We need a small six-axis robot arm for our dealers to sell into machine-tending and light assembly cells, about 2,000 a year. Their customers pick and turn parts with it, so it has to carry 6 kg at the flange and reach 730 mm to the wrist centre. Repeat within 0.03 mm, swing the waist at least 150° each way, and run the three big axes at 220°/s or better. Coolant mist and splashes are normal there, so IP54. Cells stand side by side: with the arm pointing ahead, nothing may be wider than 250 mm. Two people lift it in, so 55 kg at most.

It bolts to the stands our dealers already stock: four M10 on a 180 mm square, with two 6 mm pins 95 mm ahead of the centre and 68 mm to either side. Grippers come with the ISO 9409-1-31.5-4-M5 pattern. Customers want two 4 mm air lines and an eight-pin M12 socket on the forearm, and no hoses or cables hanging outside. The control cabinet is a separate job: it gives you 200 V servo drives and 24 V, and the arm must hold its pose when the power goes. Dealers do the service with hand tools, so a motor change should take half a day at most.

Aim for €5,000 in parts and labour without the cabinet. We have lathes, mills, grinding, a weld bay, a paint line and an assembly hall. Around us are foundries, forges, press shops, sheet-metal cutters, plastic and rubber moulders, extruders, heat treaters, board makers and the usual drive and bearing dealers.

The designer's answer:

## What the arm has to hold

The worst static case is the arm stretched level with 6 kg on the flange. With 330 mm from shoulder to elbow, about 350 mm on to the wrist centre and 87 mm to the tool face, the payload asks 6 × 9.81 × 0.767 = 45 N m of the shoulder. The links add about 55 N m: I estimate 7.5, 3.6, 3.1 and 2 kg at 0.2, 0.33, 0.5 and 0.7 m. The shoulder needs 100 N m before it accelerates anything, the elbow about 38 and the wrist bend about 6.

Repeatability settles where the soft parts may sit. A belt error of 0.05 mm on a 23.9 mm pulley radius moves the wrist 680 mm away by 1.4 mm. Ahead of a 100:1 reducer it is 0.014 mm. So belts go on the motor side only, and strain-wave gears come last.

## Folding the drives into 250 mm

| Question | Option | At the brief's limits | Result |
|---|---|---|---|
| Shoulder motor | In line with the reducer | Motor is 122 long outside the left cheek: over 300 wide | Fails |
| | Across the turret, with a belt | 220 wide | Chosen |
| Shoulder reducer | Housed hollow unit, size 32 | 147 flange on a 132 cheek; 4.0 kg | Loses |
| | Bare cup set, own bearings | 110 flange; 0.9 kg before sleeve and bearing | Chosen |
| Links | Milled from billet | Turret alone starts as 226 × 220 × 311, 42 kg | Loses on cost |
| | Cast hollow with a sand core | 5 mm walls | Chosen |
| Waist stop | Two 100 mm buffers in the pin's path | Leaves about ±116° | Fails |
| | Buffers below the path, with a slider | ±170° | Chosen |

Each fork has its reducer and belt on the left, and a hollow steel stub on the right that carries the cables. Belts and cables never share a cheek.

## Torque and speed, axis by axis

Rated torque is the reducer's own, or 75% of what the motor gives through the gearing, if that is less.

| Axis | Motor | Ratio with belt | Gravity, N m | Rated / peak, N m | Speed, °/s | Motor, rpm |
|---|---|---|---|---|---|---|
| Waist | 750 W | 100 | 0 | 137 / 333 | 285 | 4,750 |
| Shoulder | 750 W | 120 | 100 | 178 / 433 | 250 | 5,000 |
| Elbow | 400 W | 100 | 38 | 67 / 157 | 300 | 5,000 |
| Roll | 100 W | 80 | 6 | 19 / 44 | 450 | 6,000 |
| Bend | 100 W | 80 | 6 | 16 / 37 | 435 | 5,800 |
| Flange | 100 W | 50 | by tool | 11 / 23 | 720 | 6,000 |

The motors must be ordered for 6,000 rpm. All run on the cabinet's 200 V and have a 24 V spring-applied brake and an absolute encoder. The flange axis holds 6 kg up to 11 / 58.9 = 0.19 m off its centre.

## Building a joint round a bare gear

At shoulder and elbow a steel sleeve surrounds the cup and carries a preloaded crossed roller bearing. A 6910 ball bearing on the stub supports the other side, 52 mm away at the shoulder. Its shim is ground 0.15 mm over the gap, so the fork springs the play out.

Friction carries the torque. Eight M8 screws at 21.9 kN hold the shoulder's cup: 8 × 21.9 × 0.15 × 20 = 525 N m, against a 433 N m peak. Dowels with 0.1 mm of clearance take over only in a collision.

Waist, roll, bend and flange use housed units with their own output bearings, because there they fit.

## Stopping an overrun

The waist's pin pushes a slider into a cellular polyurethane strip; I estimate 91 J and 5 kN. The shoulder lands on polyurethane bars, 60 J and 25 kN, and the elbow's pin on cupped buffers, 22 J. The bend has a small padded pin. Roll and flange turn more than once round and have no stop.

## Materials and processes

| Pieces | Material | Process | What it asks of the shape |
|---|---|---|---|
| Base | Cast iron | Sand casting, milled | 6 mm walls; no joint carries its weight |
| Turret, lower arm, elbow housing, forearm, wrist head | A356, T6 | Gravity die casting with sand core, milled | Draft to a middle parting; core prints through the cover openings |
| Side covers, caps | A380 | Die casting | Open 2.5 mm shells without undercuts |
| Sleeves, stubs | 42CrMo4 | Turned, hardened, ground | Seal tracks and seats on one axis |
| Bearing hubs, clamp rings, input shafts, flange hub, tool flange | C45 | Turned | Round about one axis; holes and keyseats afterwards |
| Wrist ring, motor adapter, reducer covers, hollow pulleys | 6061-T6 | Turned | Drilled or milled afterwards |
| Motor plates, lids | S235 | Laser cut | Flat |
| Brackets, slider, presser rings | S355 | Laser cut, some bent | One thickness each |
| Guard tubes; elbow buffers | PA6; TPU | Moulded | Drafted |
| Gaskets, cable bush | NBR | Die cut | Flat, 1 mm and 5 mm |
| Small stop pin | 42CrMo4 | Turned | Round about one axis |
| Battery board | FR4 | Etched, assembled | Flat |

Pressure die casting is out for the links: their hollows are wider than their openings, and a sand core would not survive the pressure.

Motors, reducers, bearings, seals, belts, solid pulleys, connectors and fasteners are bought.

## Thirteen lines up through the waist

Motor and encoder cables, two air tubes and the user cable rise through the hollow waist, cross the forks in the stubs and pass the roll axis in a guard tube. The cable bears 360° of twist a metre. The elbow turns 130° each way from the middle of its travel over about 0.368 m of free length, which gives 353° a metre. That is the tightest joint, with only 2% in hand, so the free length must be measured on the first harness and its twist life tested. A clamp on each link, and a rubber bush in the wrist head, keep the twist off the plugs.

## Putting it together and opening it again

The arm is built from the base up: waist reducer, motor and belt, then the turret and the other links in turn. In each fork the reducer goes in from the left and the stub from the right; the roll reducer goes in from the front. The wrist's nose is built on the bench. The harness is tested with its plugs on and fed up from the base as the links go on. Gaskets and covers come last.

Taking off a left cover opens the shoulder, elbow or bend belt. The roll motor comes out behind the elbow cap.

The brakes sit in the motors, so a joint without its belt is free to fall, at the shoulder with up to 100 N m. So before a belt is slackened, the gripper comes off and the arm is driven into its service pose: shoulder 95° back, elbow at -150°, roll at 0° and bend at -120°. There the links' weight turns the shoulder toward its rear buffer with about 34 N m and the elbow toward its own with about 8 N m. Each buffer is half a degree away, and the wrist hangs. If the shoulder's or elbow's motor can no longer move it, the joint is hung from a hoist first, by a sling round the lower arm for the shoulder and round the forearm for the elbow, and stays there until its belt is tight again. If the roll's or bend's motor fails, a hand lets the 2 kg wrist down until it hangs. The sling and a card with the pose must come in the arm's box; neither is in the model yet.

## Check against the brief

| Target | Verdict |
|---|---|
| 6 kg | Met for holding still, on rated torque at every axis; full-speed moves with it are to be tested |
| 730 mm | Met to the nearest millimetre: 50 + 330 + 349.6 = 729.6 |
| 0.03 mm | To be tested |
| Waist ±150° | Met: ±170° |
| 220°/s on the big axes | Met, with motors for 6,000 rpm: 250°/s at the slowest |
| IP54 | To be tested; every lid has a gasket and the first five joints a lip seal, while the flange relies on its reducer's own seal, which the model's parts list doesn't name yet: the unit must be ordered sealed against coolant, or a lip seal added |
| 250 mm wide | Met: 220 |
| 55 kg | Not shown: 50 kg is declared, not added up; the pieces and harness must be summed, and the base lightened if they come out over |
| Stand, tool pattern | Met: M10 holes on a 180 mm square, 6 mm pin holes 95 ahead and 68 to either side; four M5 on a 31.5 mm circle |
| Air, M12 socket, nothing outside | Met: two 4 mm unions and an eight-pole socket on the forearm, all lines inside |
| Holds its pose without power | To be tested; every motor has a brake, and the shoulder's must hold 100 / 120 = 0.8 N m |
| Half-day service | To be tested; hand tools alone are missed for a failed shoulder or elbow motor, which also needs a hoist. This stays open: the dealers must be asked whether they have one, or a prop for each joint drawn |
| €5,000 | Not costed; parts must be quoted at 2,000 a year and shop hours added before release. Cast links, bare gear sets, and stubs, input shafts, small motor plates and forearm covers that each serve two places help |

Weak spots still open:
- The waist's belt and motor are reached only from below, with the arm off its stand, and its buffers only with the turret off. If that motor change overruns half a day, the base needs a side opening.
- The bend's six output screws hold 37 N m against a 37 N m peak, so a close-fitting dowel backs them. What the 3 mm dowel and its 6 mm aluminium web can bear is still to be calculated.
- The bend's stop is sized for that peak torque. A full-speed overrun is still to be worked out for the pin's 6 mm nose, then tested.
- A full-speed landing at the shoulder puts about 14 kN on the left bearing and 11 kN on the right. The left one's static rating is only about 11 kN, so it needs a softer buffer or a bigger bearing; check for play afterwards.
- In a hard collision a cup can slip onto its dowels, and the axis must be mastered again.
- Small voids are likely in the heavy places of the castings, so the first ones are X-rayed.

design.py (build123d, millimetres) builds the pieces and their assembly, and ends with product, the parts list, where each made piece names the folder of its shop programs. Its other words: bodies: what moves as one, the first standing still; joins: how the copies of a body hold; joints: a tree, each at 0 in the pose drawn; stops: copies that meet at the end of a range; couples: gears, screws, belts and cables; cables: drawn only; order: each copy with the way it comes from, and how far; show: about six seconds of the product at work; stands: false if it is held, hung or bolted down; mounted: what a wall, door or bench holds; yearly: how many are made in a year; spec: the ratings, loads, sizes and flows of such a product; drives: what moves each axis; tools: tool points with their payload. Part 1 of 5:

FILE: design.py
import math
from collections import namedtuple
from functools import cache

from build123d import *


# ---------------------------------------------------------------- skeleton
# Every link has its own frame: X forward or along the link, Y up, Z to the robot's right.
# Reducers and belts lie on the left (-Z), support bearings and cables on the right (+Z).
BASE_H = 215
SHOULDER = (50, 170)  # axis 2 on the turret
ARM_L = 330  # axis 2 to axis 3
ROLL_UP = 50  # axis 4 above axis 3
FORE_L = 346  # axis 3 to the wrist centre
TOOL_L = 87  # wrist centre to the tool face
LEAN, PITCH, ROLL, BEND = 29, 23.5, -6, -74
PAYLOAD = 6
# What the controller allows each axis, from its zero: lower arm upright, forearm in line with it.
RANGE = {1: (-170, 170), 2: (-130, 95), 3: (-150, 110), 4: (-185, 185), 5: (-120, 120), 6: (-360, 360)}

STAND_H = 15.5  # the face of the user's steel stand, above the tips of the four bolts that go into it
BASE = Plane((0, 0, STAND_H), x_dir=(0, -1, 0), z_dir=(-1, 0, 0)).location
TURRET = BASE * Pos(0, BASE_H)
ARM = TURRET * Pos(*SHOULDER) * Rot(0, 0, 90 + LEAN)
ELBOW = ARM * Pos(ARM_L, 0) * Rot(0, 0, PITCH - 90 - LEAN)
FOREARM = ELBOW * Pos(FORE_L, ROLL_UP) * Rot(ROLL, 0, 0)
WRIST = FOREARM * Rot(0, 0, BEND)

# ---------------------------------------------------------------- shop sizes
WALL = 5  # aluminium castings
IRON_WALL = 6
COVER_WALL = 2.5
DRAFT = math.tan(math.radians(1.2))
STOCK = 1.5  # on cast faces that are machined
PRINT = 20  # length of a core print
LEAD = 0.5  # lead-in chamfer
GAP = 1.5  # between two links
GASKET, SQUEEZED, GRIP = 1, 0.8, 0.1
FIT, TRUE_FIT = 0.03, 0.01  # clearance of a pilot, off the shaft; of those that centre a cup set, h5 in H6
TIGHT = 0.02  # interference of a press fit
WARM_TIGHT = 0.035  # of a bearing that swings with its aluminium link, P7, with C3 play: it is still tight 45 K warmer
SNUG, TIP_SNUG = 0.012, 0.01  # of a bearing on its shaft, k5 to m5; the 688 has C3 play for it
PIN_PLAY = 0.1  # clearance of a pressed dowel in its other hole, where a pilot centres the two parts
SLIP = 0.02  # clearance of a floating inner ring, off its ground journal
BOND = 0.1  # gap for epoxy
CORD, CORD_GAP, CORD_ROOM = 1.5, 1.2, 2  # O-rings: squeezed by a fifth, in a seat that they fill to three quarters
Thread = namedtuple("Thread", "pitch clear head key")
METRIC = {3: Thread(0.5, 3.4, 5.5, 2.5), 4: Thread(0.7, 4.5, 7, 3), 5: Thread(0.8, 5.5, 8.5, 4), 6: Thread(1, 6.6, 10, 5),
          8: Thread(1.25, 9, 13, 6), 10: Thread(1.5, 11, 16, 8)}

# ---------------------------------------------------------------- bought drives
Bolts = namedtuple("Bolts", "pcd count m start")
# Strain wave units. z = 0 is the seat, the output looks to +z. flange: diameter, from z, to z; body and out: diameter, z;
# back and shaft: diameter and z of the input side; teeth: pitch diameter; spigot centres the link; bore is for cables.
Reducer = namedtuple("Reducer", "kind size ratio rated peak flange bolts body out out_bolts spigot back shaft teeth bore grams")
# Shoulder and elbow take bare cup sets, with neither housing nor bearings. flange: the circular spline; out: the cup's boss, with its bore.
CupSet = namedtuple("CupSet", "kind size ratio rated peak flange bolts out out_bolts teeth bore grams")
SLEEVE_T, BARREL_T, CUP_BOSS_T = 3, 1.5, 3  # the sleeve's flange under the circular spline, and its barrel round it; the cup's boss
REDUCER = {
    1: Reducer("hollow", 32, 100, 137, 333, (147, 0, 11), Bolts(132, 12, 5, 15), (115, 21), (97, 25), Bolts(66, 12, 5, 15), 0, (115, -32.5), (54, -39.5), 81, 36, (2700, 650, 660)),
    2: CupSet("high-torque cup", 32, 100, 178, 433, (110, -14 - SLEEVE_T, -SLEEVE_T), Bolts(100, 12, 5, 15), (52, 24), Bolts(40, 8, 8, 22.5), 81, 26, (440, 130, 320)),
    3: CupSet("cup", 25, 100, 67, 157, (85, -10 - SLEEVE_T, -SLEEVE_T), Bolts(75, 12, 4, 15), (40, 22), Bolts(30, 8, 6, 22.5), 63, 20, (185, 70, 165)),
    4: Reducer("high-torque hollow", 17, 50, 21, 44, (84, 0, 7), Bolts(74, 12, 3, 15), (64, 16), (54, 20), Bolts(40, 12, 3, 15), 0, (64, -28.5), (32, -35.5), 43, 19, (700, 160, 140)),
    5: Reducer("short cup", 17, 100, 16, 37, (62, -10, 0), Bolts(56, 8, 3, 22.5), (48, 15.5), (36, 16), Bolts(22, 6, 4, 0), 12, (28, -12), (8, -22.5), 42, 0, (225, 100, 60)),
    6: Reducer("short cup", 17, 50, 11, 23, (62, -10, 0), Bolts(56, 8, 3, 22.5), (48, 15.5), (36, 16), Bolts(22, 6, 4, 0), 12, (62, -10), (8, -8), 42, 0, (205, 100, 55)),
}
INPUT_BOLTS = {1: Bolts(45, 6, 4, 0), 4: Bolts(25.5, 6, 3, 0)}  # in the ends of the hollow shafts
DOWEL_D, DOWEL_L, DOWEL_PCD = 3, 8, {1: 66, 4: 44, 5: 28, 6: 28}  # one dowel clocks each unit's output, between its screws
BEND_DOWEL_OUT = 3.5  # the bend's is pressed into the wrist head, since no anvil gets behind that unit's output; it stands so far out
# Hardened dowels carry a collision's torque beside the screws of a cup set: four through the cup's boss, and two in the circular spline.
CUP_PINS = {2: Bolts(44, 4, 5, 0), 3: Bolts(34, 4, 4, 0)}
SPLINE_PINS = {axis: REDUCER[axis].bolts._replace(count=2, start=0) for axis in CUP_PINS}
PIN_L, CUP_PIN_IN, SPLINE_PIN_IN = 16, 10, 8  # their length, and how far they are pressed into the link and into the cheek
PIN_WAY = 0.2  # their clearance in the clamp ring and in the sleeve's flange, which they only pass
# AC servo motors with brake and absolute encoder. z = 0 is the mounting face, the shaft looks to +z.
Motor = namedtuple("Motor", "watts frame length flange pilot bolts shaft shaft_l torque amps grams")
MOTOR_80 = Motor(750, 80, 122, 8, 70, Bolts(90, 4, 5, 45), 19, 35, 2.4, 4.8, (2300, 600))
MOTOR_60 = Motor(400, 60, 119, 7, 50, Bolts(70, 4, 4, 45), 14, 30, 1.27, 2.8, (1300, 300))
MOTOR_40 = Motor(100, 40, 90, 5, 30, Bolts(46, 2, 4, 45), 8, 22, 0.32, 1.1, (520, 100))
MOTOR = {1: MOTOR_80, 2: MOTOR_80, 3: MOTOR_60, 4: MOTOR_40, 5: MOTOR_40, 6: MOTOR_40}
KEY = {8: (0, -0.5), 14: (5, 2), 15: (5, 2), 19: (6, 2.5)}  # by shaft: DIN 6885 key's width and height above the shaft; the smallest has a flat
MOTOR_PILOT_H, MOTOR_FLAT_FROM, MOTOR_STATOR = 2.5, 10, 0.72  # the last is the stator's share of the length; the plugs sit behind it, beside the encoder
Plug = namedtuple("Plug", "body nose key")  # width, breadth and length of each; the corner of the nose that is cut off
POWER_PLUG, SMALL_POWER_PLUG, SIGNAL_PLUG = Plug((12, 16, 14), (10, 14, 10), 1), Plug((9, 11, 12), (7, 9.6, 6), 1), Plug((8, 9.5, 12), (5, 8.4, 5), -1)  # two rows at 4.2, 3 and 2 pitch
Belt = namedtuple("Belt", "pitch width teeth driver driven")  # HTD round tooth
BELT = {1: Belt(5, 15, 90, 40, 40), 2: Belt(5, 15, 78, 25, 30), 3: Belt(5, 9, 98, 24, 24), 4: Belt(3, 9, 56, 25, 40), 5: Belt(3, 9, 137, 25, 20)}
BELT_UP = {1: 17.5, 2: 27.5, 3: 26.5, 4: 13, 5: 19.5}  # middle of the belt above the motor's face
HTD = {5: (0.572, 1.168, 2.06, 1.5), 3: (0.381, 0.85, 1.17, 0.86)}  # by pitch: land inside and back outside the pitch line, tooth height and radius
Ring = namedtuple("Ring", "bore d width")
WAIST_SEAL, SHOULDER_SEAL, ELBOW_SEAL, ROLL_SEAL, WRIST_SEAL = Ring(150, 170, 12), Ring(90, 110, 8), Ring(68, 90, 8), Ring(70, 85, 7), Ring(48, 56, 4)
WEAR_T, WEAR_TIGHT = 0.25, 0.09  # the hard sleeves on which the seals of axes 1 and 4 run: wall and interference
WEAR_SLEEVE = {axis: Ring(seal.bore - 2 * WEAR_T, seal.bore, width) for axis, seal, width in ((1, WAIST_SEAL, 14), (4, ROLL_SEAL, 7))}
BALL_BEARING = {6910: Ring(50, 72, 12), 6706: Ring(30, 37, 4), 6902: Ring(15, 28, 7), 688: Ring(8, 16, 5)}
ROLLER_BEARING = {"RAU8008": Ring(80, 96, 8), "RAU6008": Ring(60, 76, 8)}  # slim crossed roller bearings, sold preloaded, for js5 in J6; both rings are clamped
# The stubs' shim is ground 0.15 thicker than its gap, so that the fork springs the ball bearing's play out, with 400 N at the shoulder and 150 N at the elbow. It is drawn as thick as the gap
BEARING, BEARING_SEAL, SHIM = BALL_BEARING[6910], Ring(55, 72, 8), Ring(50, 55, 0.5)
SMALL_BEARING, SMALL_BEARING_SEAL = BALL_BEARING[6706], Ring(30, 37, 4)
BEARING_SUNK = BEARING_SEAL.width + 2 * SHIM.width
INPUT_BEARING, TIP_BEARING = BALL_BEARING[6902], BALL_BEARING[688]  # either side of a cup set's wave generator: the first locates its shaft both ways, the second floats
WAVE_WASHER, WAVE_T, WAVE_FREE = Ring(12.8, 15.6, 0.9), 0.2, 1.5  # behind the floating bearing: at its working height, its sheet, and its free height
Circlip = namedtuple("Circlip", "groove thick slot width lug gap")  # a width under zero looks inward
SHAFT_CIRCLIP, BORE_CIRCLIP = Circlip(14.3, 1, 1.1, 2.2, 3.6, 3.3), Circlip(29.4, 1.2, 1.3, -2.9, -4.8, 5.4)  # DIN 471 15 x 1, DIN 472 28 x 1.2
INPUT_SEAL, MOTOR_6_SEAL = Ring(17, 25, 4), Ring(8, 16, 4)  # keep the grease off the belts of axes 2 and 3, and out of motor 6
TURRET_PLUG, FOREARM_PLUG = Ring(0, 75, 5), Ring(0, 47, 7)  # end cap seals
# A steel sleeve round each cup carries the link's output bearing. boss, web: diameter and length of the link's boss that the cup is screwed to.
# The bearing's inner ring is clamped between the sleeve's nose and a flanged hub that screws draw into it, and its outer ring between the link and a presser ring.
Sleeve = namedtuple("Sleeve", "d bore bearing boss web screws")
SLEEVE = {2: Sleeve(SHOULDER_SEAL.bore, 83, ROLLER_BEARING["RAU8008"], 56, 24, 12), 3: Sleeve(ELBOW_SEAL.bore, 65, ROLLER_BEARING["RAU6008"], 44, 24, 8)}
SLEEVE_FLOOR, SLEEVE_NOSE, NOSE_DEEP = 2, 7, 2.2  # beyond the cup's boss: the seat of the hub's screws, and the bearing; the recess that centres the hub
ABUTMENT, HUB_WALL, HUB_LIP, PRESSER_T, CLAMP_GAP = 5, 7, 2, 3, 0.1  # how much of a ring's diameter is clamped; the hub's wall and flange; the presser ring; what the screws can still draw up
HUB_SCREWS = {axis: Bolts(sleeve.bearing.bore - HUB_WALL, sleeve.screws, 3, 0) for axis, sleeve in SLEEVE.items()}
PRESSER_SCREWS = {axis: Bolts(sleeve.bearing.d + 7, sleeve.screws, 3, 0) for axis, sleeve in SLEEVE.items()}
PRESSER_ROOM = {2: SHOULDER_SEAL.d - 1, 3: ELBOW_SEAL.d - 1}  # behind the seal
CLAMP_T, CLAMP_PILOT = 5, 10  # the steel ring under the heads of the cup's screws, and its pilot
BOSS_RISER, RISER_PAD = {2: 42, 3: 34}, 2  # feeds that boss through the bore of the stub's bearing; it stands on a pad, and is milled away


def bolt_circle(bolts, at=(0, 0)):
    turns = [math.radians(bolts.start + 360 * k / bolts.count) for k in range(bolts.count)]
    return [(at[0] + bolts.pcd / 2 * math.cos(t), at[1] + bolts.pcd / 2 * math.sin(t)) for t in turns]


def both(*points):
    """The points, and their mirror images across the first axis."""
    return [(p[0], side * p[1], *p[2:]) for p in points for side in (1, -1)]


def polar(radius, angle, at=(0, 0)):
    return at[0] + radius * math.cos(math.radians(angle)), at[1] + radius * math.sin(math.radians(angle))


def between_screws(bolts, pcd):
    return polar(pcd / 2, bolts.start - 180 / bolts.count)


def dowel_place(axis):
    return between_screws(REDUCER[axis].out_bolts, DOWEL_PCD[axis])


def pitch_radius(belt, teeth):
    return teeth * belt.pitch / (2 * math.pi)


def belt_centres(belt):
    """The distance between the shafts at which the belt is tight."""
    run = belt.pitch * (belt.teeth - (belt.driver + belt.driven) / 2)
    step = pitch_radius(belt, belt.driven - belt.driver)
    return (run + math.sqrt(run ** 2 - 8 * step ** 2)) / 4


# ---------------------------------------------------------------- links
# An outline is a list of circles (x, y, radius), anticlockwise, with a line drawn tight round them; a negative radius is a hollow.
# Base
DRUM_R = 107
FOOT, FOOT_T, FOOT_R, FOOT_BOLTS = 218, 15, 16, 180
FLOOR_BOLTS, FOOT_PAD = both((FOOT_BOLTS / 2, FOOT_BOLTS / 2), (-FOOT_BOLTS / 2, FOOT_BOLTS / 2)), 12.5  # spot-faced for the washers of the floor bolts
FLOOR_WASHER, FOOT_RELIEF = Ring(10.5, 20, 2), (65, 4)  # ISO 7089; half length and depth of the hollow under each side
FOOT_PINS, FOOT_PIN_D = both((95, 68)), 6  # put the robot back in its place
BOX_REAR, BOX_HALF, BOX_TOP, BOX_R, BOX_BLEND = -184, 60, 213, 12, 15  # the last runs the box's sides into the drum
BASE_SOLE = 10  # seat of the bottom plate
BASE_DECK = (106, 118)  # carries reducer 1
BASE_POSTS_Y, BASE_POSTS = 80, both((-50, 49), (18, 64))  # carry motor 1
BASE_OPENING_R, BASE_OPENING = 86, [(-162, 38, 8), (-162, -38, 8), (-60, -38, 8), (-60, 38, 8)]
SOLE = [(0, 0, 101), (-87, 75.5, -12), (-173, 48, 15), (-173, -48, 15), (-87, -75.5, -12)]  # pocket of the bottom plate
SOLE_SCREWS = both((87, 31), (46, 80), (-16, 91), (-68, 62), (-125, 53), (-177, 30))
PANEL_X, PANEL_PAD = -194, (12, 210, 47)  # the pad at the back: its face, y from, y to, half width
PANEL = [(20, -39, 6), (143, -39, 6), (143, 39, 6), (20, 39, 6)]  # connector plate (y, z)
PANEL_SCREWS = both((20, 39), (81.5, 39), (143, 39))
HATCH = [(158, -39, 6), (202, -39, 6), (202, 39, 6), (158, 39, 6)]  # battery hatch
HATCH_SCREWS = [(y, z) for y, z, _ in HATCH]
EARTH_AT, EARTH_X = (100, -26), -188  # the casting's earth screw and its bare seat
MOTOR_1_AT = (-belt_centres(BELT[1]), 0)
# Turret
TURRET_HALF, TURRET_FORK = 80, 45.5
TURRET_SIDE = [(-68, 15, 6), (68, 15, 6), (326, 6, -250), (*SHOULDER, 66), (-10, 45, 65)]  # its back lets the lower arm lie down
TURRET_FACE = [(-18, 23, 12), (25, 25, 12), (440, -27, -402), (*SHOULDER, 31), (55, 85, 88)]  # flat of the cover
TURRET_SCREWS = [(68, 16), (83, 94), (109, 156), (73, 226), (-10, 183), (-39.5, 125), (-68, 16)]
PLUG_Y = 102  # the floor of the fork
TURRET_CROTCH = [(-130, PLUG_Y + 2, 10), (-37, PLUG_Y - 10, -10), (34, PLUG_Y - 10, -10), (60, 85, 9), (96, 70, 8), (150, 260, 10), (-130, 260, 10)]  # it steps down to a ledge in front
DISC_R, DISC_TOP, SKIRT = 110, 7, [(102, 30), (82, 60)]  # the round foot of the turret (radius, height)
HUB_R, HUB_FLOOR, HUB_HOLE = 53, 10, 50
HUB_Y = BASE_DECK[1] + REDUCER[1].out[1] - BASE_H
HUB_CONE = [(HUB_R, HUB_Y + 9), (70.5, -17.5)]  # radius, y; it ends under the lead-in for the seal's lip
SHOULDER_SEAT = 58  # of reducer 2 and of the stub
MOTOR_2_X, MOTOR_2_Z = 0, -66
MOTOR_2_AT = (MOTOR_2_X, SHOULDER[1] - math.sqrt(belt_centres(BELT[2]) ** 2 - (SHOULDER[0] - MOTOR_2_X) ** 2))
SILL_Y = MOTOR_2_AT[1] - MOTOR[2].frame / 2 - 1.2  # the milled edge over which motor 2 goes in
# Lower arm
BOSS_R, BOSS_HALF = 62, TURRET_FORK - GAP
ARM_HALF, ARM_FORK = 80, 51.5
ARM_SIDE = [(ARM_L, 0, 61), (215, 454, -400), (145, 7, 46.5), (145, 5, 46.5), (215, -448, -400)]
ARM_FACE = [(ARM_L, 0, 30), (215, 453, -422), (145, 10, 25), (145, 8, 25), (215, -442, -422)]
ARM_SCREWS = [(328, -55.5), (381, -21), (328, 55.5), (225, 48), (107, 22), (145, -36)]
ARM_CROTCH = [(72, 150), (44, 192.5), (-36, 182.5), (-72, 146)]  # y and x of the fork's root
SCOOP = [(100, -92, 30), (250, -68, 51)]  # down the front: x, y and radius
ARM_FLARE = (112, -18, 26)  # where the cheeks run out into the trunk
ARM_TRUNK, TRUNK_FLAT, TRUNK_EDGE = [(0, 0, BOSS_R), (170, 5, 44)], 30, (2, 16)  # beyond the flat's half width, the edge is softened by so much at each end
ARM_CROWN = [(0, 7, 1), (22, 6.3, 1), (43, 4.6, 0.8), (62, 2.5, 0.3), (ARM_HALF + STOCK, 0, 0)]  # z, swell, share of the flare
ELBOW_SEAT = SHOULDER_SEAT + ARM_FORK - TURRET_FORK
MOTOR_3_Y, MOTOR_3_Z = 6, -66
MOTOR_3_AT = (ARM_L - math.sqrt(belt_centres(BELT[3]) ** 2 - MOTOR_3_Y ** 2), MOTOR_3_Y)
WEB_5 = 6  # the wall that reducer 5's output is screwed to
# Elbow housing
ELBOW_HALF = ARM_FORK - GAP
ELBOW_SIDE = [(33, -21, 30), (53, 46, 10), (-56, 46, 10), (-36, -21, 30)]
ELBOW_ROWS = [(-71.5, -2, 112, 40), (-24, -2, 113, 40), (24, -1, 111, 40), (72, 2, 98, 46)]  # x, y from, y to, corner
ELBOW_REAR, ELBOW_CAP_H, NECK_X, NECK_R = -70, 14, 86, 49.5
ELBOW_CAP = [(38, -9, 40), (72, -9, 40), (72, 9, 40), (38, 9, 40)]  # y, z
ELBOW_CAP_SCREWS = both((8.5, 27), (101.5, 27))
ROLL_SEAT = 68  # of reducer 4
MOTOR_4_AT, MOTOR_4_X = (ROLL_UP + belt_centres(BELT[4]), 0), 12
# Forearm
FORE_HALF, FORE_FORK, FORE_CROTCH = 52, 37, -86
FORE_SIDE = [(0, 0, 42), (-168, -145, 200), (-229, 34, 12), (-229, -34, 12), (-168, 145, 200)]
FORE_FACE = [(-8, 0, 25), (-150, -166, 200), (-192, 22, 9), (-192, -22, 9), (-150, 166, 200)]
FORE_SCREWS = both((-95, 45), (-146, 49), (-232, 38)) + [(13, 35.5)]
FORE_GAP = [(FORE_CROTCH - 4, -66, 14), (70, -66, 14), (70, 66, 14), (FORE_CROTCH - 4, 66, 14), (FORE_CROTCH - 40, 16, -40), (FORE_CROTCH - 40, -16, -40)]
FORE_GAP_R = 12  # where the cheeks blend into the fork's root
FORE_LUG = [(26, 20, 8), (35, 37, 4), (17, 29, 8)]  # on the right cheek, for the zero mark of axis 5
FORE_ROOT = NECK_X + 1 - FORE_L
FORE_OUT = ROLL_SEAT + REDUCER[4].out[1] - FORE_L
FORE_FLOOR, FORE_HOLE = 7, 30
WRIST_SEAT = 47  # of reducer 5 and of the small stub
MOTOR_5_AT, MOTOR_5_Z = (-belt_centres(BELT[5]), 0), -46
PORTS_X, PORTS_Y, AIR_Z = -131, 49.5, 24  # user socket and air fittings on top, far enough forward for their plugs to pass the lower arm
PORTS_HALF = (16, 40)  # of their seat, which has room for a socket spanner
# Wrist head
BARREL_R, BARREL_HALF, THROAT_R, THROAT_X, NOSE_R, NOSE_X = 40, FORE_FORK - GAP, 35, 42, 37, 56
WRIST_CEILING, WRIST_CHANNEL, WRIST_HOLE = 22.5, (7.5, 25), 24  # over motor 6; half width and roof of the channel for its cables; the hole under the guard tube's seat
WRIST_REAR, WRIST_CAP_H = -43, 18
WRIST_CAP = [(-24, -20, 10), (24, -20, 10), (24, 20, 10), (-24, 20, 10)]  # y, z
WRIST_CAP_SCREWS = both((-28, 24), (28, 24))
RING_D, RING_T, RING_BOLTS = 2 * NOSE_R, 7, Bolts(68, 8, 3, 22.5)
MOTOR_6_X = 38
# Covers: height, and the curve of their sides as (share of the way in, share of the height)
SIDE_COVER_H, FORE_COVER_H = 29, 22
DOME = [(0, 0), (0.07, 0.24), (0.24, 0.49), (0.48, 0.73), (0.76, 0.92), (1, 1)]
SCREW_SEAT = 4  # under the head of a cover screw
BADGE, BADGE_DEEP = (-171, -95, -13, 13, 6), 0.5  # the shallow panel in the forearm's cover
# Stubs
Stub = namedtuple("Stub", "flange thick bolts pilot bore")
STUB, SMALL_STUB = Stub(78, 5, Bolts(67, 6, 4, 30), BEARING_SEAL.bore, 40), Stub(54, 4, Bolts(45, 4, 3, 45), 34, 24)
STUB_TURN = {2: 270, 3: 180, 5: 0}  # toward the harness as it comes to the stub
# Motor plates: thickness, how far they slide each way along x to tension the belt, screw
Plate = namedtuple("Plate", "thick slide m screws")
PLATE = {1: Plate(6, 2, 6, [(x - MOTOR_1_AT[0], z) for x, z in BASE_POSTS]), 2: Plate(6, 4, 5, both((-51, 9), (51, 16))),
         3: Plate(5, 2, 5, both((39, 28), (61, 28))), 4: Plate(4, 1, 4, both((12, 27)))}
PLATE[5] = PLATE[4]
SLOT_WASHER = {4: Ring(4.3, 9, 0.8), 5: Ring(5.3, 10, 1), 6: Ring(6.4, 12, 1.6)}  # ISO 7089, by screw: it bridges the slot under the head
MOTOR_4_SCREW_Y = MOTOR_4_AT[0] - PLATE[4].screws[0][0]
# Tool flange, ISO 9409-1-31.5-4-M5
TOOL_D, TOOL_T, TOOL_SPIGOT, TOOL_RECESS, TOOL_PIN, TOOL_BOLTS = 60, 3.5, 40, (20, 4), 5, Bolts(31.5, 4, 5, 45)
HUB_BOLTS, HUB_PILOT, WEB_6 = Bolts(50, 8, 3, 22.5), (42, 2), 3.5  # the hub under it: the flange's screws, its pilot, and the web on the reducer
# Guard tubes: head, length of its seat, tube, length, wall
Guard = namedtuple("Guard", "head seat d length wall")
WAIST_GUARD, ROLL_GUARD, BEND_GUARD = Guard(HUB_HOLE, 6, 34.5, 104, 1.6), Guard(FORE_HOLE, 4, 18.2, 77, 1.3), Guard(30, 0, 22, 26, 2)
ROLL_LIP, ROLL_SLIT = (33.2, 1.4), (0.7, 2.2)  # the roll's is clamped by its lip under the forearm, and is slit, so that it goes round the harness after the plugs have passed the bore
GUARD_TIGHT, SCREW_WAY = 0.08, 8  # the bend's is pushed onto a shoulder and keyed in the ways for the output screws; the stub keeps it in
BUSH_T, BUSH_SQUEEZE, BUSH_SLIT, BUSH_HOLES, BUSH_Z = 5, 0.3, 1.5, [(2.2, 3.8), (-2.2, 3.3)], 36  # grips each of the cables of motor 6 in the bend's tube
# Waist, 91 J: a hardened pin under the turret takes a slider with it, which squeezes a long buffer of cellular polyurethane to half its length, with 5 kN.
# Shoulder, 60 J: a flank of the lower arm lands on a polyurethane bar across the turret's fork, and squeezes it by 30%, with 25 kN.
# Elbow, 22 J: a hardened pin in the lower arm runs in a deep groove of the elbow housing, and lands on a cupped buffer at each end.
# Bend: a padded pin in the forearm runs in a groove of the wrist head.
StopPin = namedtuple("StopPin", "d length out puller")  # so long in its link, and so far out of it; the thread for a puller
Stop = namedtuple("Stop", "pin radius angle groove")
STOP = {1: Stop(StopPin(14, 16.5, 7.5, 8), 96, 180, 15), 3: Stop(StopPin(14, 20.5, 15.5, 8), 47, 70, 14.5), 5: Stop(StopPin(10, 10, 5.5, 4), 30, 180, 10)}
STOP_OVER = {1: 3, 2: 0.5, 3: 0.5, 5: 3}  # degrees from the end of the range to where the stop lands
STOP_PLACE = {axis: polar(STOP[axis].radius, STOP[axis].angle, at) for axis, at in ((1, (0, 0)), (3, (ARM_L, 0)), (5, (0, 0)))}
SMALL_NOSE, PIN_TIGHT, SMALL_PAD = 6, 0.04, Ring(5.8, 9, STOP[5].pin.out)  # the bend's pin, and the pad that is stretched over its nose
SLIDER, STRIP_H, POCKET_Y, POCKET_TURN = (36, 12), 23, BASE_H - 31, 65  # the slider's length and thickness; the buffers' height; floor and half sweep of their pocket in the base
BAR_BUFFER, BAR_BUFFER_OUT, BAR_BUFFER_SCREWS = (76, 18, 14), (76, 103), [(-22, 0), (22, 0)]  # the shoulder's bars, and how far from axis 2 they lie, in front and behind
CUP_BUFFER_T, CUP_BUFFER_FOOT = 8, 4  # the elbow's buffers: between pin and groove end, and the foot that is pressed into the groove's floor
# Zero marks: a pin hole on each side of a joint, for the mastering gauge; axis 6 has the tool flange's pin hole. A mark is where it starts, its way and its depth.
# The holes stand in line with axes 1, 2 and 4 at zero, the forearm square to the lower arm, and the wrist at MARK_BEND.
MARK_D, MARK_R, MARK_BEND = 3, 47, 45
MARKS = {
    "base": [((0, BASE_H - 5, DRUM_R), (0, 0, -1), 6), ((DRUM_R / 2, POCKET_Y + 1, DRUM_R * 0.866), (-0.5, 0, -0.866), 6)],  # the second drains the pocket of the stop
    "turret": [((0, 4, DISC_R), (0, 0, -1), 5), ((SHOULDER[0] + 67, SHOULDER[1], -51), (-1, 0, 0), 5)],
    "lower arm": [((0, -BOSS_R, -37), (0, 1, 0), 3.5), ((ARM_L, 62.5, 56), (0, -1, 0), 3)],
    "elbow housing": [((-66.5, 0, 44), (1, 0, 0), 3), ((NECK_X - 6, ROLL_UP, -NECK_R), (0, 0, 1), 3.5)],
    "forearm": [((FORE_ROOT + 6, 0, -NECK_R), (0, 0, 1), 3.5), ((*polar(MARK_R, MARK_BEND), FORE_HALF - 2), (0, 0, -1), 14.5)],
    "wrist head": [((MARK_R, 0, BARREL_HALF), (0, 0, -1), 2.5)],
}
# Connector plate and battery hatch, and what they carry
SHEET_T, PANEL_T = 3, 4  # bottom plate and hatch, connector plate
AIR_Y, POWER_Y, SIGNAL_Y, BOARD_Y, PANEL_AIR_Z = 35, 66, 116, 180, 25
SOCKET_FLANGE, SOCKET_HOLES, SOCKET_BARREL, SOCKET_BACK = 42.9, 34.9, 38, 14  # MIL-DTL-26482 series 2, shell 24, square flange
SOCKET_SCREWS = both((-SOCKET_HOLES / 2, SOCKET_HOLES / 2), (SOCKET_HOLES / 2, SOCKET_HOLES / 2))
BAR_AT, BAR, BAR_FOOT, BAR_WAYS, BAR_PITCH = (82, 28), (64, 8, 9), 2, 8, 5  # the earth bar
BAR_HOLES = [(side * (BAR[0] / 2 - 5), 0) for side in (1, -1)]
BOARD, BOARD_HOLES = (62, 29, 1.6), [(-27, 9), (27, 9)]
BOARD_PLUG, CELL_Y, CELL_PEGS = (15, 8), -5.5, [(-23.25, 6), (23.25, -6)]  # the AA holder's middle, and its pegs from there
STUD_L = 12  # self-clinching, so that no hole lets water in
NUT = {3: (5.5, 2.4), 4: (7, 3.2), 5: (8, 4.7)}  # across flats, height
UNION_M, USER_M = (12, 1), (16, 1.5)  # threads of the air unions and the M12 user socket
# The bracket on the elbow's stub, whose grommet guides the harness
BRACKET_T, BRACKET_OUT, BRACKET_UP, BRACKET_HOLE, BRACKET_W = 1.5, 52, 20, 26, 34
# P-clips, each a little under the bundle that it grips: the link, the bundle, the screw and its seat
Clip = namedtuple("Clip", "body d at seat")
CLIP = {"pulley guard": Clip("base", 17, (13, 15.5), 34), "base": Clip("base", 17, (78, 0), 40), "turret": Clip("turret", 17, (34.5, 108), 66),
        "lower arm": Clip("lower arm", 15, (200, 7), 70), "elbow housing": Clip("elbow housing", 13, (16, -11), -33), "forearm": Clip("forearm", 11, (-156, 37), 50)}
CLIP_T, CLIP_W, CLIP_REACH, CLIP_BOSS = 2, 12, 7, 11
CLINCH = (8.7, 2, 6.4, 0.9)  # the self-clinching M5 nut under the first: its body and its shank
# Ribs and pads through which heavy places are fed as a casting freezes
CLIP_RIB_X = 95  # from the base's foot to its clip boss
BEAM_FEEDS, BEAM_FEED_D = [(-58, 84), (74, 57)], 16  # from risers on the rim of the turret's right cheek to the beams under the buffers
SEAT_FEED, SEAT_FEED_D = {2: polar(59, 90, SHOULDER), 3: polar(54, 0, (ARM_L, 0))}, 12  # from a riser on a right cheek's rim to the stub's seat


# ---------------------------------------------------------------- outlines and skins
def tangents(circles):
    """The outward normal, in radians, of the line that leaves each circle for the next."""
    pairs = zip(circles, circles[1:] + circles[:1])
    return [math.atan2(b[1] - a[1], b[0] - a[0]) - math.acos((a[2] - b[2]) / math.dist(a[:2], b[:2])) for a, b in pairs]


def arcs(circles, inset=0, least=1):
    """The outline moved in by inset, as arcs (x, y, radius, from angle, sweep); no corner gets sharper than least."""
    out, normals = [], tangents(circles)
    for (x, y, r), start, end in zip(circles, normals[-1:] + normals, normals):
        sweep = (end - start) % math.tau - (math.tau if r < 0 else 0)
        back = max(least - r + inset, 0) if r > 0 else 0
        shift = back / math.cos(sweep / 2)
        out.append((x - shift * math.cos(start + sweep / 2), y - shift * math.sin(start + sweep / 2), r - inset + back, start, sweep))
    return out


def outline(circles, inset=0, z=0):
    bends = [[Vector(x + r * math.cos(a + k * sweep / 2), y + r * math.sin(a + k * sweep / 2), z) for k in range(3)] for x, y, r, a, sweep in arcs(circles, inset)]
    return Wire([e for a, b in zip(bends, bends[1:] + bends[:1]) for e in (Edge.make_three_point_arc(*a), Edge.make_line(a[2], b[0]))])


def oblong(x0, x1, y0, y1, r):
    return [(x0 + r, y0 + r, r), (x1 - r, y0 + r, r), (x1 - r, y1 - r, r), (x0 + r, y1 - r, r)]


def between(a, b, share):
    return [tuple(p + (q - p) * share for p, q in zip(c, d)) for c, d in zip(a, b)]


def prism(circles, z0, z1, inset=0, edge=0, plane=Plane.XY):
    solid = Solid.extrude(Face(outline(circles, inset, z0)), (0, 0, z1 - z0))
    return plane * (solid.fillet(edge, [e for e in solid.edges() if e.bounding_box().size.Z < 1e-3]) if edge else solid)


def slab(circles, half, inset=0, edge=0):
    """The outline at z = -half and +half, swelling by the draft toward the parting in the middle."""
    solid = Solid.make_loft([outline(circles, inset - DRAFT * (half - abs(z)), z) for z in (-half, 0, half)], ruled=True)
    return solid.fillet(edge, [e for e in solid.edges() if abs(e.center().Z) > half - 1e-3]) if edge else solid


def roof(x0, x1, y0, y1, half):
    """Trims the end of a round body so that it draws."""
    return slab(oblong(x0, x1, y0, y1, 2), half)


def dome(rim, flat, height, wall=0, past=0):
    """A cover's outside; with a wall, the room in it, which reaches past the rim."""
    rows = []
    for k, (share, rise) in enumerate(DOME):
        turn = math.radians(75) * k / (len(DOME) - 1)
        down = wall if rise == 1 else wall * math.sin(turn) if rise else past
        rows.append(outline(between(rim, flat, share), wall * math.cos(turn), rise * height - down))
    return Solid.make_loft(rows)


def turned(profile, axis=Axis.Z, corner=0):
    """A body of revolution from (radius, position along the axis) points; corner rounds all edges off the axis."""
    plane = Plane(origin=axis.position, x_dir=Plane(axis.position, z_dir=axis.direction).x_dir, z_dir=axis.direction)
    face = Face(Wire.make_polygon([(r, 0, h) for r, h in profile]))
    if corner:
        face = face.fillet_2d(corner, [v for v in face.vertices() if v.X > 0])
    return plane * Solid.revolve(face, 360, Axis.Z)


def rod(at, d, z0, z1, plane=Plane.XY):
    return plane * Solid.make_cylinder(d / 2, abs(z1 - z0), Plane((*at, min(z0, z1))))


def block(x0, x1, y0, y1, z0, z1):
    return Solid.make_box(x1 - x0, y1 - y0, z1 - z0, Plane((x0, y0, z0)))


def drafted(at, d, z0, z1):
    """A round core print that narrows from z0 to z1."""
    return turned([(0, z0), (d / 2, z0), (d / 2 - 3 * DRAFT * abs(z1 - z0), z1), (0, z1)], Axis((*at, 0), (0, 0, 1)))


def cored_mouth(d, mouth, axis):
    """The core for a bore that no chamfer mill reaches: its lead-in is cast."""
    return turned([(0, mouth - 12), (d / 2 - STOCK, mouth - 12), (d / 2 - STOCK, mouth - STOCK - 1), (d / 2 + 1.5, mouth + 0.5), (0, mouth + 0.5)], axis)


def windows(circles, screws, m, half, land=6, lip=9, far_screws=None):
    """The openings under a pair of side covers, with lugs left for the screws; they run on outside as core prints."""
    out = []
    for side, points in ((-1, screws), (1, far_screws or screws)):
        inner, rim, end = (side * z for z in (half - lip - 3, half + STOCK, half + STOCK + PRINT))
        opening = prism(circles, min(inner, rim), max(inner, rim), land).cut(*[rod(p, 2.4 * m, inner, rim) for p in points])
        out.append(opening.fuse(Solid.make_loft([outline(circles, 3, rim), outline(circles, 4.5, end)], ruled=True)))
    return out


def lugs(screws, m, half, deep, far_screws=None):
    """What the room leaves standing for the cover screws."""
    return [rod(p, 2.4 * m, side * (half - deep), side * (half + STOCK)) for side, points in ((-1, screws), (1, far_screws or screws)) for p in points]


def boss_back(axis, seat):
    """The inner face of the boss that a cup is screwed to."""
    return REDUCER[axis].out[1] - seat + SLEEVE[axis].web


def riser_pad(axis, seat):
    return rod((0, 0), BOSS_RISER[axis] + 2, boss_back(axis, seat) - 1, boss_back(axis, seat) + RISER_PAD)


def cup_hollow(axis, seat, half, seal):
    """The core for the seal, the sleeve and its bearing, round the boss that the cup is screwed to."""
    sleeve, face = SLEEVE[axis], REDUCER[axis].out[1] - seat - STOCK
    mouth, step, bore, boss = seal.d / 2 - 2, face + SLEEVE_NOSE, sleeve.bearing.d / 2 - STOCK, sleeve.boss / 2 + STOCK
    floor = step + sleeve.bearing.width
    return [turned([(0, -half), (mouth, -half), (mouth, step), (bore, step), (bore, floor), (boss, floor), (boss, face), (0, face)]), drafted((0, 0), 2 * mouth, -half, -half - PRINT)]


def stub_hub(half, thick):
    """What the room leaves standing for the stub's bearing, and the disc that carries its load out to the walls."""
    hub, end = BEARING.d / 2 + 6, half - BEARING_SUNK - BEARING.width - 3
    return turned([(0, end), (hub, end), (hub, half - thick), (58.5, half - thick), (58.5, half), (0, half)])


def stub_hollow(half):
    return [rod((0, 0), BEARING.d - 8, 0, half), drafted((0, 0), BEARING.d - 8, half, half + PRINT)]


def pin_boss(axis, fork):
    return rod(STOP_PLACE[axis], STOP[axis].pin.d + 8, fork, fork + STOP[axis].pin.length)


def seat_feed(at, post, fork, seat, half):
    """A post up the wall, and a rib from it across the cheek's floor."""
    return [rod(post, SEAT_FEED_D, fork, half + STOCK), prism([(*at, SEAT_FEED_D / 2), (*post, SEAT_FEED_D / 2)], fork, seat - LEAD)]


def groove_ends(axis, past):
    """The angles, on the link with the groove, that lie so many millimetres past where the pin lands."""
    (_, radius, angle, _), (low, high) = STOP[axis], RANGE[axis]
    over = STOP_OVER[axis] + math.degrees(2 * math.asin(past / 2 / radius))
    return angle - high - over, angle - low + over


def ring_sector(inner, outer, start, end, z0, z1):
    return Solid.revolve(Face(Wire.make_polygon([(*polar(r, start), z) for r, z in ((inner, z0), (outer, z0), (outer, z1), (inner, z1))])), end - start, Axis.Z)


def landing(k):
    """Where the front flank (k = 0) or the back of the lower arm meets its buffer; z looks into the arm."""
    return Rot(0, 0, math.degrees(tangents(ARM_TRUNK)[k])) * Pos(BOSS_R + TRUNK_FLAT * DRAFT, (1 - 2 * k) * BAR_BUFFER_OUT[k]) * Rot(0, -90, 0) * Rot(0, 0, 180 * k)


BAR_BUFFER_SEATS = [Pos(*SHOULDER) * Rot(0, 0, 90 + end + (2 * k - 1) * STOP_OVER[2]) * landing(k) * Pos(0, 0, -BAR_BUFFER[2]) for k, end in enumerate(RANGE[2])]  # y looks away from axis 2
CUP_BUFFER_OFF = CUP_BUFFER_T + (STOP[3].pin.d - STOP[3].groove) / 2  # from its middle to the pin's
CUP_BUFFER_PLACES, ELBOW_FLOOR = [polar(STOP[3].radius, angle) for angle in groove_ends(3, CUP_BUFFER_OFF)], ELBOW_HALF + GAP - STOP[3].pin.out - LEAD


def flipped(points):
    return [(p[0], -p[1]) for p in points]


# ---------------------------------------------------------------- castings: the outside, and the sand core
@cache
def base_skin():
    half, corner = FOOT / 2, FOOT / 2 - FOOT_R
    plan = [(corner, corner, FOOT_R), (0, corner - 1, FOOT_R + 1.1), (-corner, corner, FOOT_R), (-corner - 2, 0, FOOT_R + 0.5),
            (-corner, -corner, FOOT_R), (0, 1 - corner, FOOT_R + 1.1), (corner, -corner, FOOT_R), (corner + 2, 0, FOOT_R + 0.5)]
    hollow = -math.sqrt((DRUM_R + BOX_BLEND + 0.05) ** 2 - (BOX_HALF + BOX_BLEND) ** 2), BOX_HALF + BOX_BLEND
    waisted = [(0, 0, DRUM_R), (*hollow, -BOX_BLEND), (-150, BOX_HALF - 20, 20), (-150, 20 - BOX_HALF, 20), (hollow[0], -hollow[1], -BOX_BLEND)]
    with BuildPart() as skin:
        add(prism(plan, -FOOT_T - 5, 5, plane=Plane.XZ) & roof(-half - 9, half + 9, -STOCK, FOOT_T - 1, half + 1))
        add(turned([(0, 5), (DRUM_R + 5, 5), (DRUM_R + 5, FOOT_T - 3), (DRUM_R, FOOT_T + 5), (DRUM_R, BASE_H + 9), (0, BASE_H + 9)], Axis.Y) & roof(-FOOT, FOOT, 0, BASE_H + STOCK, DRUM_R + 6))
        add(slab(oblong(BOX_REAR - STOCK, -60, BASE_SOLE - STOCK - BOX_R, BOX_TOP, BOX_R + 1), BOX_HALF, edge=BOX_R)
            & roof(BOX_REAR - 9, 0, BASE_SOLE - STOCK, BASE_H + 9, BOX_HALF + 1))
        add(roof(PANEL_X - STOCK, BOX_REAR + 15, *PANEL_PAD))
        add(prism(waisted, -BOX_TOP, BOX_R, 0.1, BOX_R, Plane.XZ) & block(hollow[0] - 9, -60, BASE_SOLE, BASE_H, -DRUM_R, DRUM_R))
    return skin.part

@cache
def base_core():
    inner, under_top = DRUM_R - IRON_WALL, BASE_H - WAIST_SEAL.width - 3
    body, seal = REDUCER[1].body[0] / 2 - STOCK, WAIST_SEAL.d / 2 - STOCK
    motor, clip = MOTOR_1_AT[0] + MOTOR[1].frame / 2 + 4, CLIP["base"]
    with BuildPart() as core:
        add(prism(oblong(BOX_REAR + 13, motor, BASE_SOLE + 13, BOX_TOP - IRON_WALL, 7), IRON_WALL - BOX_HALF, BOX_HALF - IRON_WALL, edge=6))
        add([rod((0, 0), 2 * seal + 16, -BASE_H, -under_top + 1, Plane.XZ), rod((0, 0), 2 * DRUM_R + 2, -BASE_H, STOP[1].pin.out + 3 - BASE_H, Plane.XZ)], mode=Mode.SUBTRACT)
        add(turned([(0, -PRINT), (BASE_OPENING_R, -PRINT), (BASE_OPENING_R, BASE_SOLE + 13), (inner, BASE_SOLE + 18), (inner, BASE_DECK[0] + 4), (body + 18, BASE_DECK[0]), (body, BASE_DECK[0]),
                    (body, BASE_DECK[1] + STOCK), (body + 20, BASE_DECK[1] + STOCK), (body + 26, BASE_DECK[1] - 1), (inner, BASE_DECK[1] - 1), (inner, under_top + 3),
                    (seal + 7, under_top + 3), (seal + 5, under_top), (seal - 3, under_top), (seal - 3, BASE_H + PRINT), (0, BASE_H + PRINT)], Axis.Y))
        add(Plane.XZ * ring_sector(seal, DRUM_R, -POCKET_TURN - 8, POCKET_TURN + 8, -BASE_H, 5 - POCKET_Y), mode=Mode.SUBTRACT)  # round the pocket of the stop
        add([rod(p, 17, -BASE_DECK[0] - 5, STOCK - BASE_POSTS_Y, Plane.XZ) for p in BASE_POSTS], mode=Mode.SUBTRACT)
        add(prism(BASE_OPENING, -BASE_SOLE - 20, PRINT - 1, plane=Plane.XZ))
        add(prism(oblong(PANEL_PAD[0] + 14, PANEL_PAD[1] - 12, IRON_WALL - PANEL_PAD[2], PANEL_PAD[2] - IRON_WALL, 4), PANEL_X + 13, BOX_REAR + 22, plane=Plane.YZ))
        add([prism(lid, PANEL_X - PRINT, BOX_REAR + 21, 12, plane=Plane.YZ) for lid in (PANEL, HATCH)])
        add(prism([(*EARTH_AT, 6), (EARTH_AT[0], -PANEL_PAD[2], 6)], EARTH_X - STOCK, EARTH_X + 10, plane=Plane.YZ), mode=Mode.SUBTRACT)
        add(prism([(*clip.at, CLIP_BOSS / 2), (DRUM_R, 0, CLIP_BOSS / 2)], -clip.seat - 13, -clip.seat, plane=Plane.XZ), mode=Mode.SUBTRACT)
        add(prism([(CLIP_RIB_X, 0, CLIP_BOSS / 2), (DRUM_R, 0, CLIP_BOSS / 2)], -clip.seat - 1, -BASE_SOLE, plane=Plane.XZ), mode=Mode.SUBTRACT)
    return core.part


@cache
def turret_skin():
    half, spigot = TURRET_HALF + STOCK, WAIST_SEAL.bore / 2 + STOCK
    with BuildPart() as skin:
        add(slab([(x, y - 5 * (y < 20 and r > 0), r) for x, y, r in TURRET_SIDE], half))
        with BuildPart(mode=Mode.PRIVATE) as skirt:
            with BuildSketch():
                with BuildLine():
                    ThreePointArc((DISC_R - 0.5, DISC_TOP - 1), *SKIRT)
                    Polyline(SKIRT[-1], (0, SKIRT[-1][1] + 30), (0, DISC_TOP - 1), (DISC_R - 0.5, DISC_TOP - 1))
                make_face()
            revolve(axis=Axis.Y)
            Box(3 * DISC_R, 3 * DISC_R, 2 * half, mode=Mode.INTERSECT)
        add(skirt.part)
        add(rod((0, 0), 2 * DISC_R, -20, 20, Plane.XZ) & roof(-2 * DISC_R, 2 * DISC_R, 1 - STOCK, DISC_TOP, DISC_R + 1))
        add(turned([(0, HUB_Y - 9), (HUB_R, HUB_Y - 9), *HUB_CONE, (spigot, -16), (spigot, 2), (0, 2)], Axis.Y) & roof(-DISC_R, DISC_R, HUB_Y - 3 - STOCK + 0.5, 9, spigot + 1))
    return skin.part


@cache
def turret_core():
    spigot, seat, bottom = WAIST_SEAL.bore / 2, SHOULDER_SEAT + STOCK, SILL_Y + STOCK
    pocket = BAR_BUFFER[1] / 2 + 2  # leaves the bar room to bulge
    with BuildPart() as core:
        add(prism(TURRET_SIDE, 9 - TURRET_HALF, TURRET_HALF - 9, WALL - 1))
        add(windows(TURRET_SIDE, TURRET_SCREWS, 4, TURRET_HALF, land=bottom - TURRET_SIDE[0][1] + TURRET_SIDE[0][2]))
        add(turned([(0, 5), (DISC_R - 10, 7), (SKIRT[0][0] - 6, SKIRT[0][1] - 1), (SKIRT[1][0] - 6, SKIRT[1][1] - 2), (0, SKIRT[1][1])], Axis.Y) & block(-DISC_R, DISC_R, 0, 90, 10 - TURRET_HALF, TURRET_HALF - 10))
        add(lugs(TURRET_SCREWS, 4, TURRET_HALF, 14), mode=Mode.SUBTRACT)
        add(prism(TURRET_CROTCH, -TURRET_FORK - 6, TURRET_FORK + 6, -TURRET_PLUG.width), mode=Mode.SUBTRACT)
        add([rod(SHOULDER, 126, -seat, -TURRET_FORK), rod(SHOULDER, STUB.flange - 1, TURRET_FORK, seat)], mode=Mode.SUBTRACT)
        add(rod(CLIP["turret"].at, CLIP_BOSS, TURRET_FORK + 1, CLIP["turret"].seat), mode=Mode.SUBTRACT)
        add(rod(STOP_PLACE[1], STOP[1].pin.d + 9, -STOP[1].pin.length - 8, 0, Plane.XZ), mode=Mode.SUBTRACT)
        for place in BAR_BUFFER_SEATS:  # a beam from cheek to cheek under each buffer
            add([place * block(-TURRET_FORK - 1, TURRET_FORK + 1, y, 30, z, BAR_BUFFER[2]) for y, z in ((-pocket - 3.5, -WALL - 1), (-6.5, -14))], mode=Mode.SUBTRACT)
        add([rod(p, BEAM_FEED_D, TURRET_FORK - 6, TURRET_HALF + STOCK) for p in BEAM_FEEDS], mode=Mode.SUBTRACT)
        add(seat_feed(SHOULDER, SEAT_FEED[2], TURRET_FORK, SHOULDER_SEAT, TURRET_HALF), mode=Mode.SUBTRACT)
        for x0, x1, half in ((-90, -45, 16), (45, 100, 23)):  # shelves for the motor plate
            add(block(x0, x1, MOTOR_2_AT[1] - half, MOTOR_2_AT[1] + half, MOTOR_2_Z - STOCK, MOTOR_2_Z + 10), mode=Mode.SUBTRACT)
        add(turned([(0, HUB_Y - PRINT), (HUB_HOLE / 2 - STOCK, HUB_Y - PRINT), (HUB_HOLE / 2 - STOCK, HUB_Y + HUB_FLOOR + STOCK), (HUB_R - 8, HUB_Y + HUB_FLOOR + STOCK),
                    (HUB_CONE[1][0] - 5, -16), (spigot - 6, -11), (spigot - 6, 20), (0, 20)], Axis.Y))
        add([prism(TURRET_CROTCH, -TURRET_FORK, TURRET_FORK), *(place * block(-BAR_BUFFER[0] / 2 - 1.5, BAR_BUFFER[0] / 2 + 1.5, -pocket, 28, 0, 30) for place in BAR_BUFFER_SEATS)])
        add([rod(SHOULDER, SLEEVE[2].d - 2 * STOCK, -seat - 1, 0), rod(SHOULDER, STUB.pilot - 2 * STOCK, 0, seat + 1), cored_mouth(TURRET_PLUG.d, PLUG_Y, Axis.Y)])
    return core.part


def arm_cheeks(inset=0):
    """The wide part of the lower arm: crowned across, and run out into the trunk at its lower front."""
    rows = []
    for z, crown, flare in ARM_CROWN[::2 if inset else 1]:
        circles = between(ARM_SIDE, ARM_SIDE[:3] + [ARM_FLARE] + ARM_SIDE[4:], flare)
        circles = [(x, y, r + crown * (0.3, 0.6, 0.9, 1, 1)[k] - inset) for k, (x, y, r) in enumerate(circles)]
        rows += [(side * z, circles) for side in {1, -1} if z or side > 0]
    return Solid.make_loft([outline(circles, z=z) for z, circles in sorted(rows)], ruled=inset > 0)


def arm_fork(grow=0):
    """The gap of the lower arm's fork, which runs out as a scoop down the front."""
    rows = [Plane.XZ * outline([(x + 34, 0, 34), (x + 42, 36 - ARM_FORK, 36), (ARM_L + 90, 10 - ARM_FORK, 10), (ARM_L + 90, ARM_FORK - 10, 10), (x + 42, ARM_FORK - 36, 36)], -grow, -y)
            for y, x in ARM_CROTCH]
    (x0, y0, r0), (x1, y1, r1) = SCOOP
    scoop = Solid.make_cone(r0 + grow, r1 + grow, math.hypot(x1 - x0, y1 - y0), Plane((x0, y0, 0), x_dir=(y1 - y0, x0 - x1, 0), z_dir=(x1 - x0, y1 - y0, 0)))
    return Solid.make_loft(rows, ruled=True).fuse(scoop)


@cache
def arm_skin():
    straight, top = TRUNK_FLAT, [(x, y, r - edge) for (x, y, r), edge in zip(ARM_TRUNK, TRUNK_EDGE)]
    with BuildPart() as skin:
        add(slab(ARM_TRUNK, straight))
        rows = [outline(between(ARM_TRUNK, top, share), z=straight + rise * (BOSS_HALF - straight)) for share, rise in ((0, 0), (0.1, 0.42), (0.45, 0.8), (1, 1))]
        add([edge := Solid.make_loft(rows), edge.mirror(Plane.XY)])
        add(arm_cheeks())
    return skin.part


@cache
def arm_core():
    web, seat = boss_back(2, SHOULDER_SEAT), ELBOW_SEAT + STOCK
    with BuildPart() as core:
        add(prism(ARM_TRUNK, WALL + 1 - BOSS_HALF, BOSS_HALF - WALL - 1, WALL + 0.5, edge=14))
        add(arm_cheeks(WALL) & block(0, 2 * ARM_L, -99, 99, 9 - ARM_HALF, ARM_HALF - 9))
        add(windows(ARM_SIDE, ARM_SCREWS, 4, ARM_HALF))
        add(lugs(ARM_SCREWS, 4, ARM_HALF, 14), mode=Mode.SUBTRACT)
        add(arm_fork(WALL + 0.5), mode=Mode.SUBTRACT)
        add([landing(k) * block(-BOSS_HALF, BOSS_HALF, -4.5, 4.5, 0, WALL + 12) for k in (0, 1)], mode=Mode.SUBTRACT)  # a rib behind each landing
        add([rod((ARM_L, 0), REDUCER[3].flange[0] + 2 * BARREL_T, -seat, 0), rod((ARM_L, 0), STUB.flange - 1, 0, seat), pin_boss(3, ARM_FORK)], mode=Mode.SUBTRACT)
        add(seat_feed((ARM_L, 0), SEAT_FEED[3], ARM_FORK, ELBOW_SEAT, ARM_HALF), mode=Mode.SUBTRACT)
        add(rod(CLIP["lower arm"].at, CLIP_BOSS, 25, CLIP["lower arm"].seat), mode=Mode.SUBTRACT)
        add(block(MOTOR_3_AT[0] + 33, MOTOR_3_AT[0] + 68, -70, 70, MOTOR_3_Z - STOCK, MOTOR_3_Z + WALL - 0.5), mode=Mode.SUBTRACT)  # bridge for the motor plate
        add([rod(p, 11, MOTOR_3_Z, MOTOR_3_Z + 13) for p in moved(PLATE[3].screws, MOTOR_3_AT)], mode=Mode.SUBTRACT)
        add([rod((0, 0), SHOULDER_SEAL.d + 4, -BOSS_HALF, web), rod((0, 0), 2 * BOSS_R - 2, -BOSS_HALF, SHOULDER_SEAL.width + 12 - BOSS_HALF), riser_pad(2, SHOULDER_SEAT), stub_hub(BOSS_HALF, 9)], mode=Mode.SUBTRACT)
        add([*cup_hollow(2, SHOULDER_SEAT, BOSS_HALF, SHOULDER_SEAL), *stub_hollow(BOSS_HALF)])
        add(arm_fork())
        add([rod((ARM_L, 0), SLEEVE[3].d - 2 * STOCK, -seat - 1, 0), rod((ARM_L, 0), STUB.pilot - 2 * STOCK, 0, seat + 1)])
    return core.part


def elbow_hood(inset=0):
    """The upper part of the elbow housing, from the rear cap to the neck."""
    rows = []
    for x, y0, y1, r in ELBOW_ROWS:
        circles = oblong(y0, y1, 1 - ELBOW_HALF, ELBOW_HALF - 1, r)
        circles.insert(2, (y1 - r + DRAFT * (ELBOW_HALF - 1 - r), 0, r))
        rows.append(Plane.YZ * outline(circles, inset, x))
    return Solid.make_loft(rows)


@cache
def elbow_skin():
    with BuildPart() as skin:
        add(slab(ELBOW_SIDE, ELBOW_HALF, edge=3))
        add(elbow_hood())
        add(turned([(0, 40), (NECK_R - 2, 40), (NECK_R, 62), (NECK_R, NECK_X + 5), (0, NECK_X + 5)], Axis((0, ROLL_UP, 0), (1, 0, 0))) & roof(0, NECK_X + STOCK, -9, 120, NECK_R + 1))
    return skin.part


@cache
def elbow_core():
    web, clip = boss_back(3, ELBOW_SEAT), CLIP["elbow housing"]
    body, seal = REDUCER[4].body[0] / 2 - STOCK, ROLL_SEAL.d / 2 - STOCK
    with BuildPart() as core:
        add(prism(ELBOW_SIDE, WALL - ELBOW_HALF, ELBOW_HALF - WALL, WALL, edge=4))
        add(elbow_hood(WALL - 0.5))
        add(block(ROLL_SEAT - 10, 99, -99, 199, -99, 99), mode=Mode.SUBTRACT)
        add(prism(ELBOW_CAP, ELBOW_REAR - PRINT, ELBOW_REAR, 4.7, plane=Plane.YZ))
        add([rod(p, 9, ELBOW_REAR - STOCK, ELBOW_REAR + 14, Plane.YZ) for p in ELBOW_CAP_SCREWS], mode=Mode.SUBTRACT)
        hub = turned([(0, -ELBOW_HALF), (ELBOW_SEAL.d / 2 + WALL, -ELBOW_HALF), (ELBOW_SEAL.d / 2 + WALL, web - 6), (ELBOW_SEAL.d / 2 - WALL, web), (0, web)])  # bevelled for the roll's belt
        add([hub, riser_pad(3, ELBOW_SEAT), stub_hub(ELBOW_HALF, STOP[3].pin.out + 3.5)], mode=Mode.SUBTRACT)
        add([block(ELBOW_REAR + 4, ROLL_SEAT, -60, 8, ELBOW_FLOOR - 4.5, ELBOW_HALF), *(rod(p, STOP[3].groove + 8, ELBOW_FLOOR - CUP_BUFFER_FOOT - 4, ELBOW_HALF) for p in CUP_BUFFER_PLACES)],
            mode=Mode.SUBTRACT)  # under the stop's groove and buffers
        add(prism([(*clip.at, CLIP_BOSS / 2), (clip.at[0], web - 3, CLIP_BOSS / 2)], clip.seat, clip.seat + 13, plane=Plane.YZ), mode=Mode.SUBTRACT)
        for side in (1, -1):  # ribs for the motor plate
            add(prism(oblong(MOTOR_4_SCREW_Y - 5, MOTOR_4_SCREW_Y + 5, side * 39 - 17, side * 39 + 17, 4), MOTOR_4_X + PLATE[4].thick - STOCK, MOTOR_4_X + 20, plane=Plane.YZ), mode=Mode.SUBTRACT)
        add([*cup_hollow(3, ELBOW_SEAT, ELBOW_HALF, ELBOW_SEAL), *stub_hollow(ELBOW_HALF)])
        add(turned([(0, 36), (body + 3, 36), (body + 3, ROLL_SEAT - 12), (body, ROLL_SEAT - 10), (body, ROLL_SEAT + STOCK), (seal, ROLL_SEAT + STOCK), (seal, NECK_X + PRINT), (0, NECK_X + PRINT)], Axis((0, ROLL_UP, 0), (1, 0, 0))))
    return core.part


@cache
def forearm_skin():
    spigot = ROLL_SEAL.bore / 2 + STOCK
    with BuildPart() as skin:
        add(slab(FORE_SIDE, FORE_HALF + STOCK))
        add(turned([(0, FORE_ROOT - 10.5), (spigot, FORE_ROOT - 9.5), (spigot, FORE_ROOT - STOCK - 0.5), (NECK_R, FORE_ROOT - STOCK), (NECK_R, FORE_ROOT + 20), (NECK_R + 1, FORE_ROOT + 60), (0, FORE_ROOT + 62)], Axis.X))
        add(slab(FORE_LUG, FORE_HALF - 2) & block(0, 99, 0, 99, FORE_FORK - 5, 99))
    return skin.part


@cache
def forearm_core():
    seat, rear, clip = WRIST_SEAT + STOCK, FORE_OUT + FORE_FLOOR + STOCK, CLIP["forearm"]
    with BuildPart() as core:
        add(prism(FORE_SIDE, 4 - FORE_HALF, FORE_HALF - 4, WALL - 1))
        add(windows(FORE_SIDE, FORE_SCREWS, 3, FORE_HALF, land=5, lip=4, far_screws=flipped(FORE_SCREWS)))
        add(lugs(FORE_SCREWS, 3, FORE_HALF, 12, flipped(FORE_SCREWS)), mode=Mode.SUBTRACT)
        add(prism(FORE_GAP, -FORE_FORK - 4, FORE_FORK + 4, -FOREARM_PLUG.width, FORE_GAP_R + WALL), mode=Mode.SUBTRACT)
        add([rod((0, 0), 78, -seat, -FORE_FORK), rod((0, 0), SMALL_STUB.flange - 1, FORE_FORK, seat), pin_boss(5, FORE_FORK)], mode=Mode.SUBTRACT)
        for side in (1, -1):  # shelves for the motor plate
            add(block(MOTOR_5_AT[0] + 5, MOTOR_5_AT[0] + 19, side * 40 - 18, side * 40 + 18, MOTOR_5_Z - STOCK, MOTOR_5_Z + 9), mode=Mode.SUBTRACT)
        add(turned([(0, FORE_ROOT - 10 - PRINT), (FORE_HOLE / 2 - STOCK, FORE_ROOT - 10 - PRINT), (FORE_HOLE / 2 - STOCK, rear), (34, rear), (40, rear + 8), (40, rear + 30), (0, rear + 30)], Axis.X))
        add(block(PORTS_X - PORTS_HALF[0] - 3, PORTS_X + PORTS_HALF[0] - 2, PORTS_Y - 8, 60, -PORTS_HALF[1] - 3, PORTS_HALF[1] + 3), mode=Mode.SUBTRACT)  # pad for the user ports
        add(prism([(*clip.at, CLIP_BOSS / 2), (clip.at[0], 52, CLIP_BOSS / 2)], clip.seat - 13, clip.seat), mode=Mode.SUBTRACT)
        add(prism(FORE_GAP, -FORE_FORK, FORE_FORK, edge=FORE_GAP_R))
        add([rod((0, 0), REDUCER[5].body[0] - 2 * STOCK, -seat - 1, 0), rod((0, 0), SMALL_STUB.pilot - 2 * STOCK, 0, seat + 1), cored_mouth(FOREARM_PLUG.d, FORE_CROTCH, Axis.X)])
    return core.part
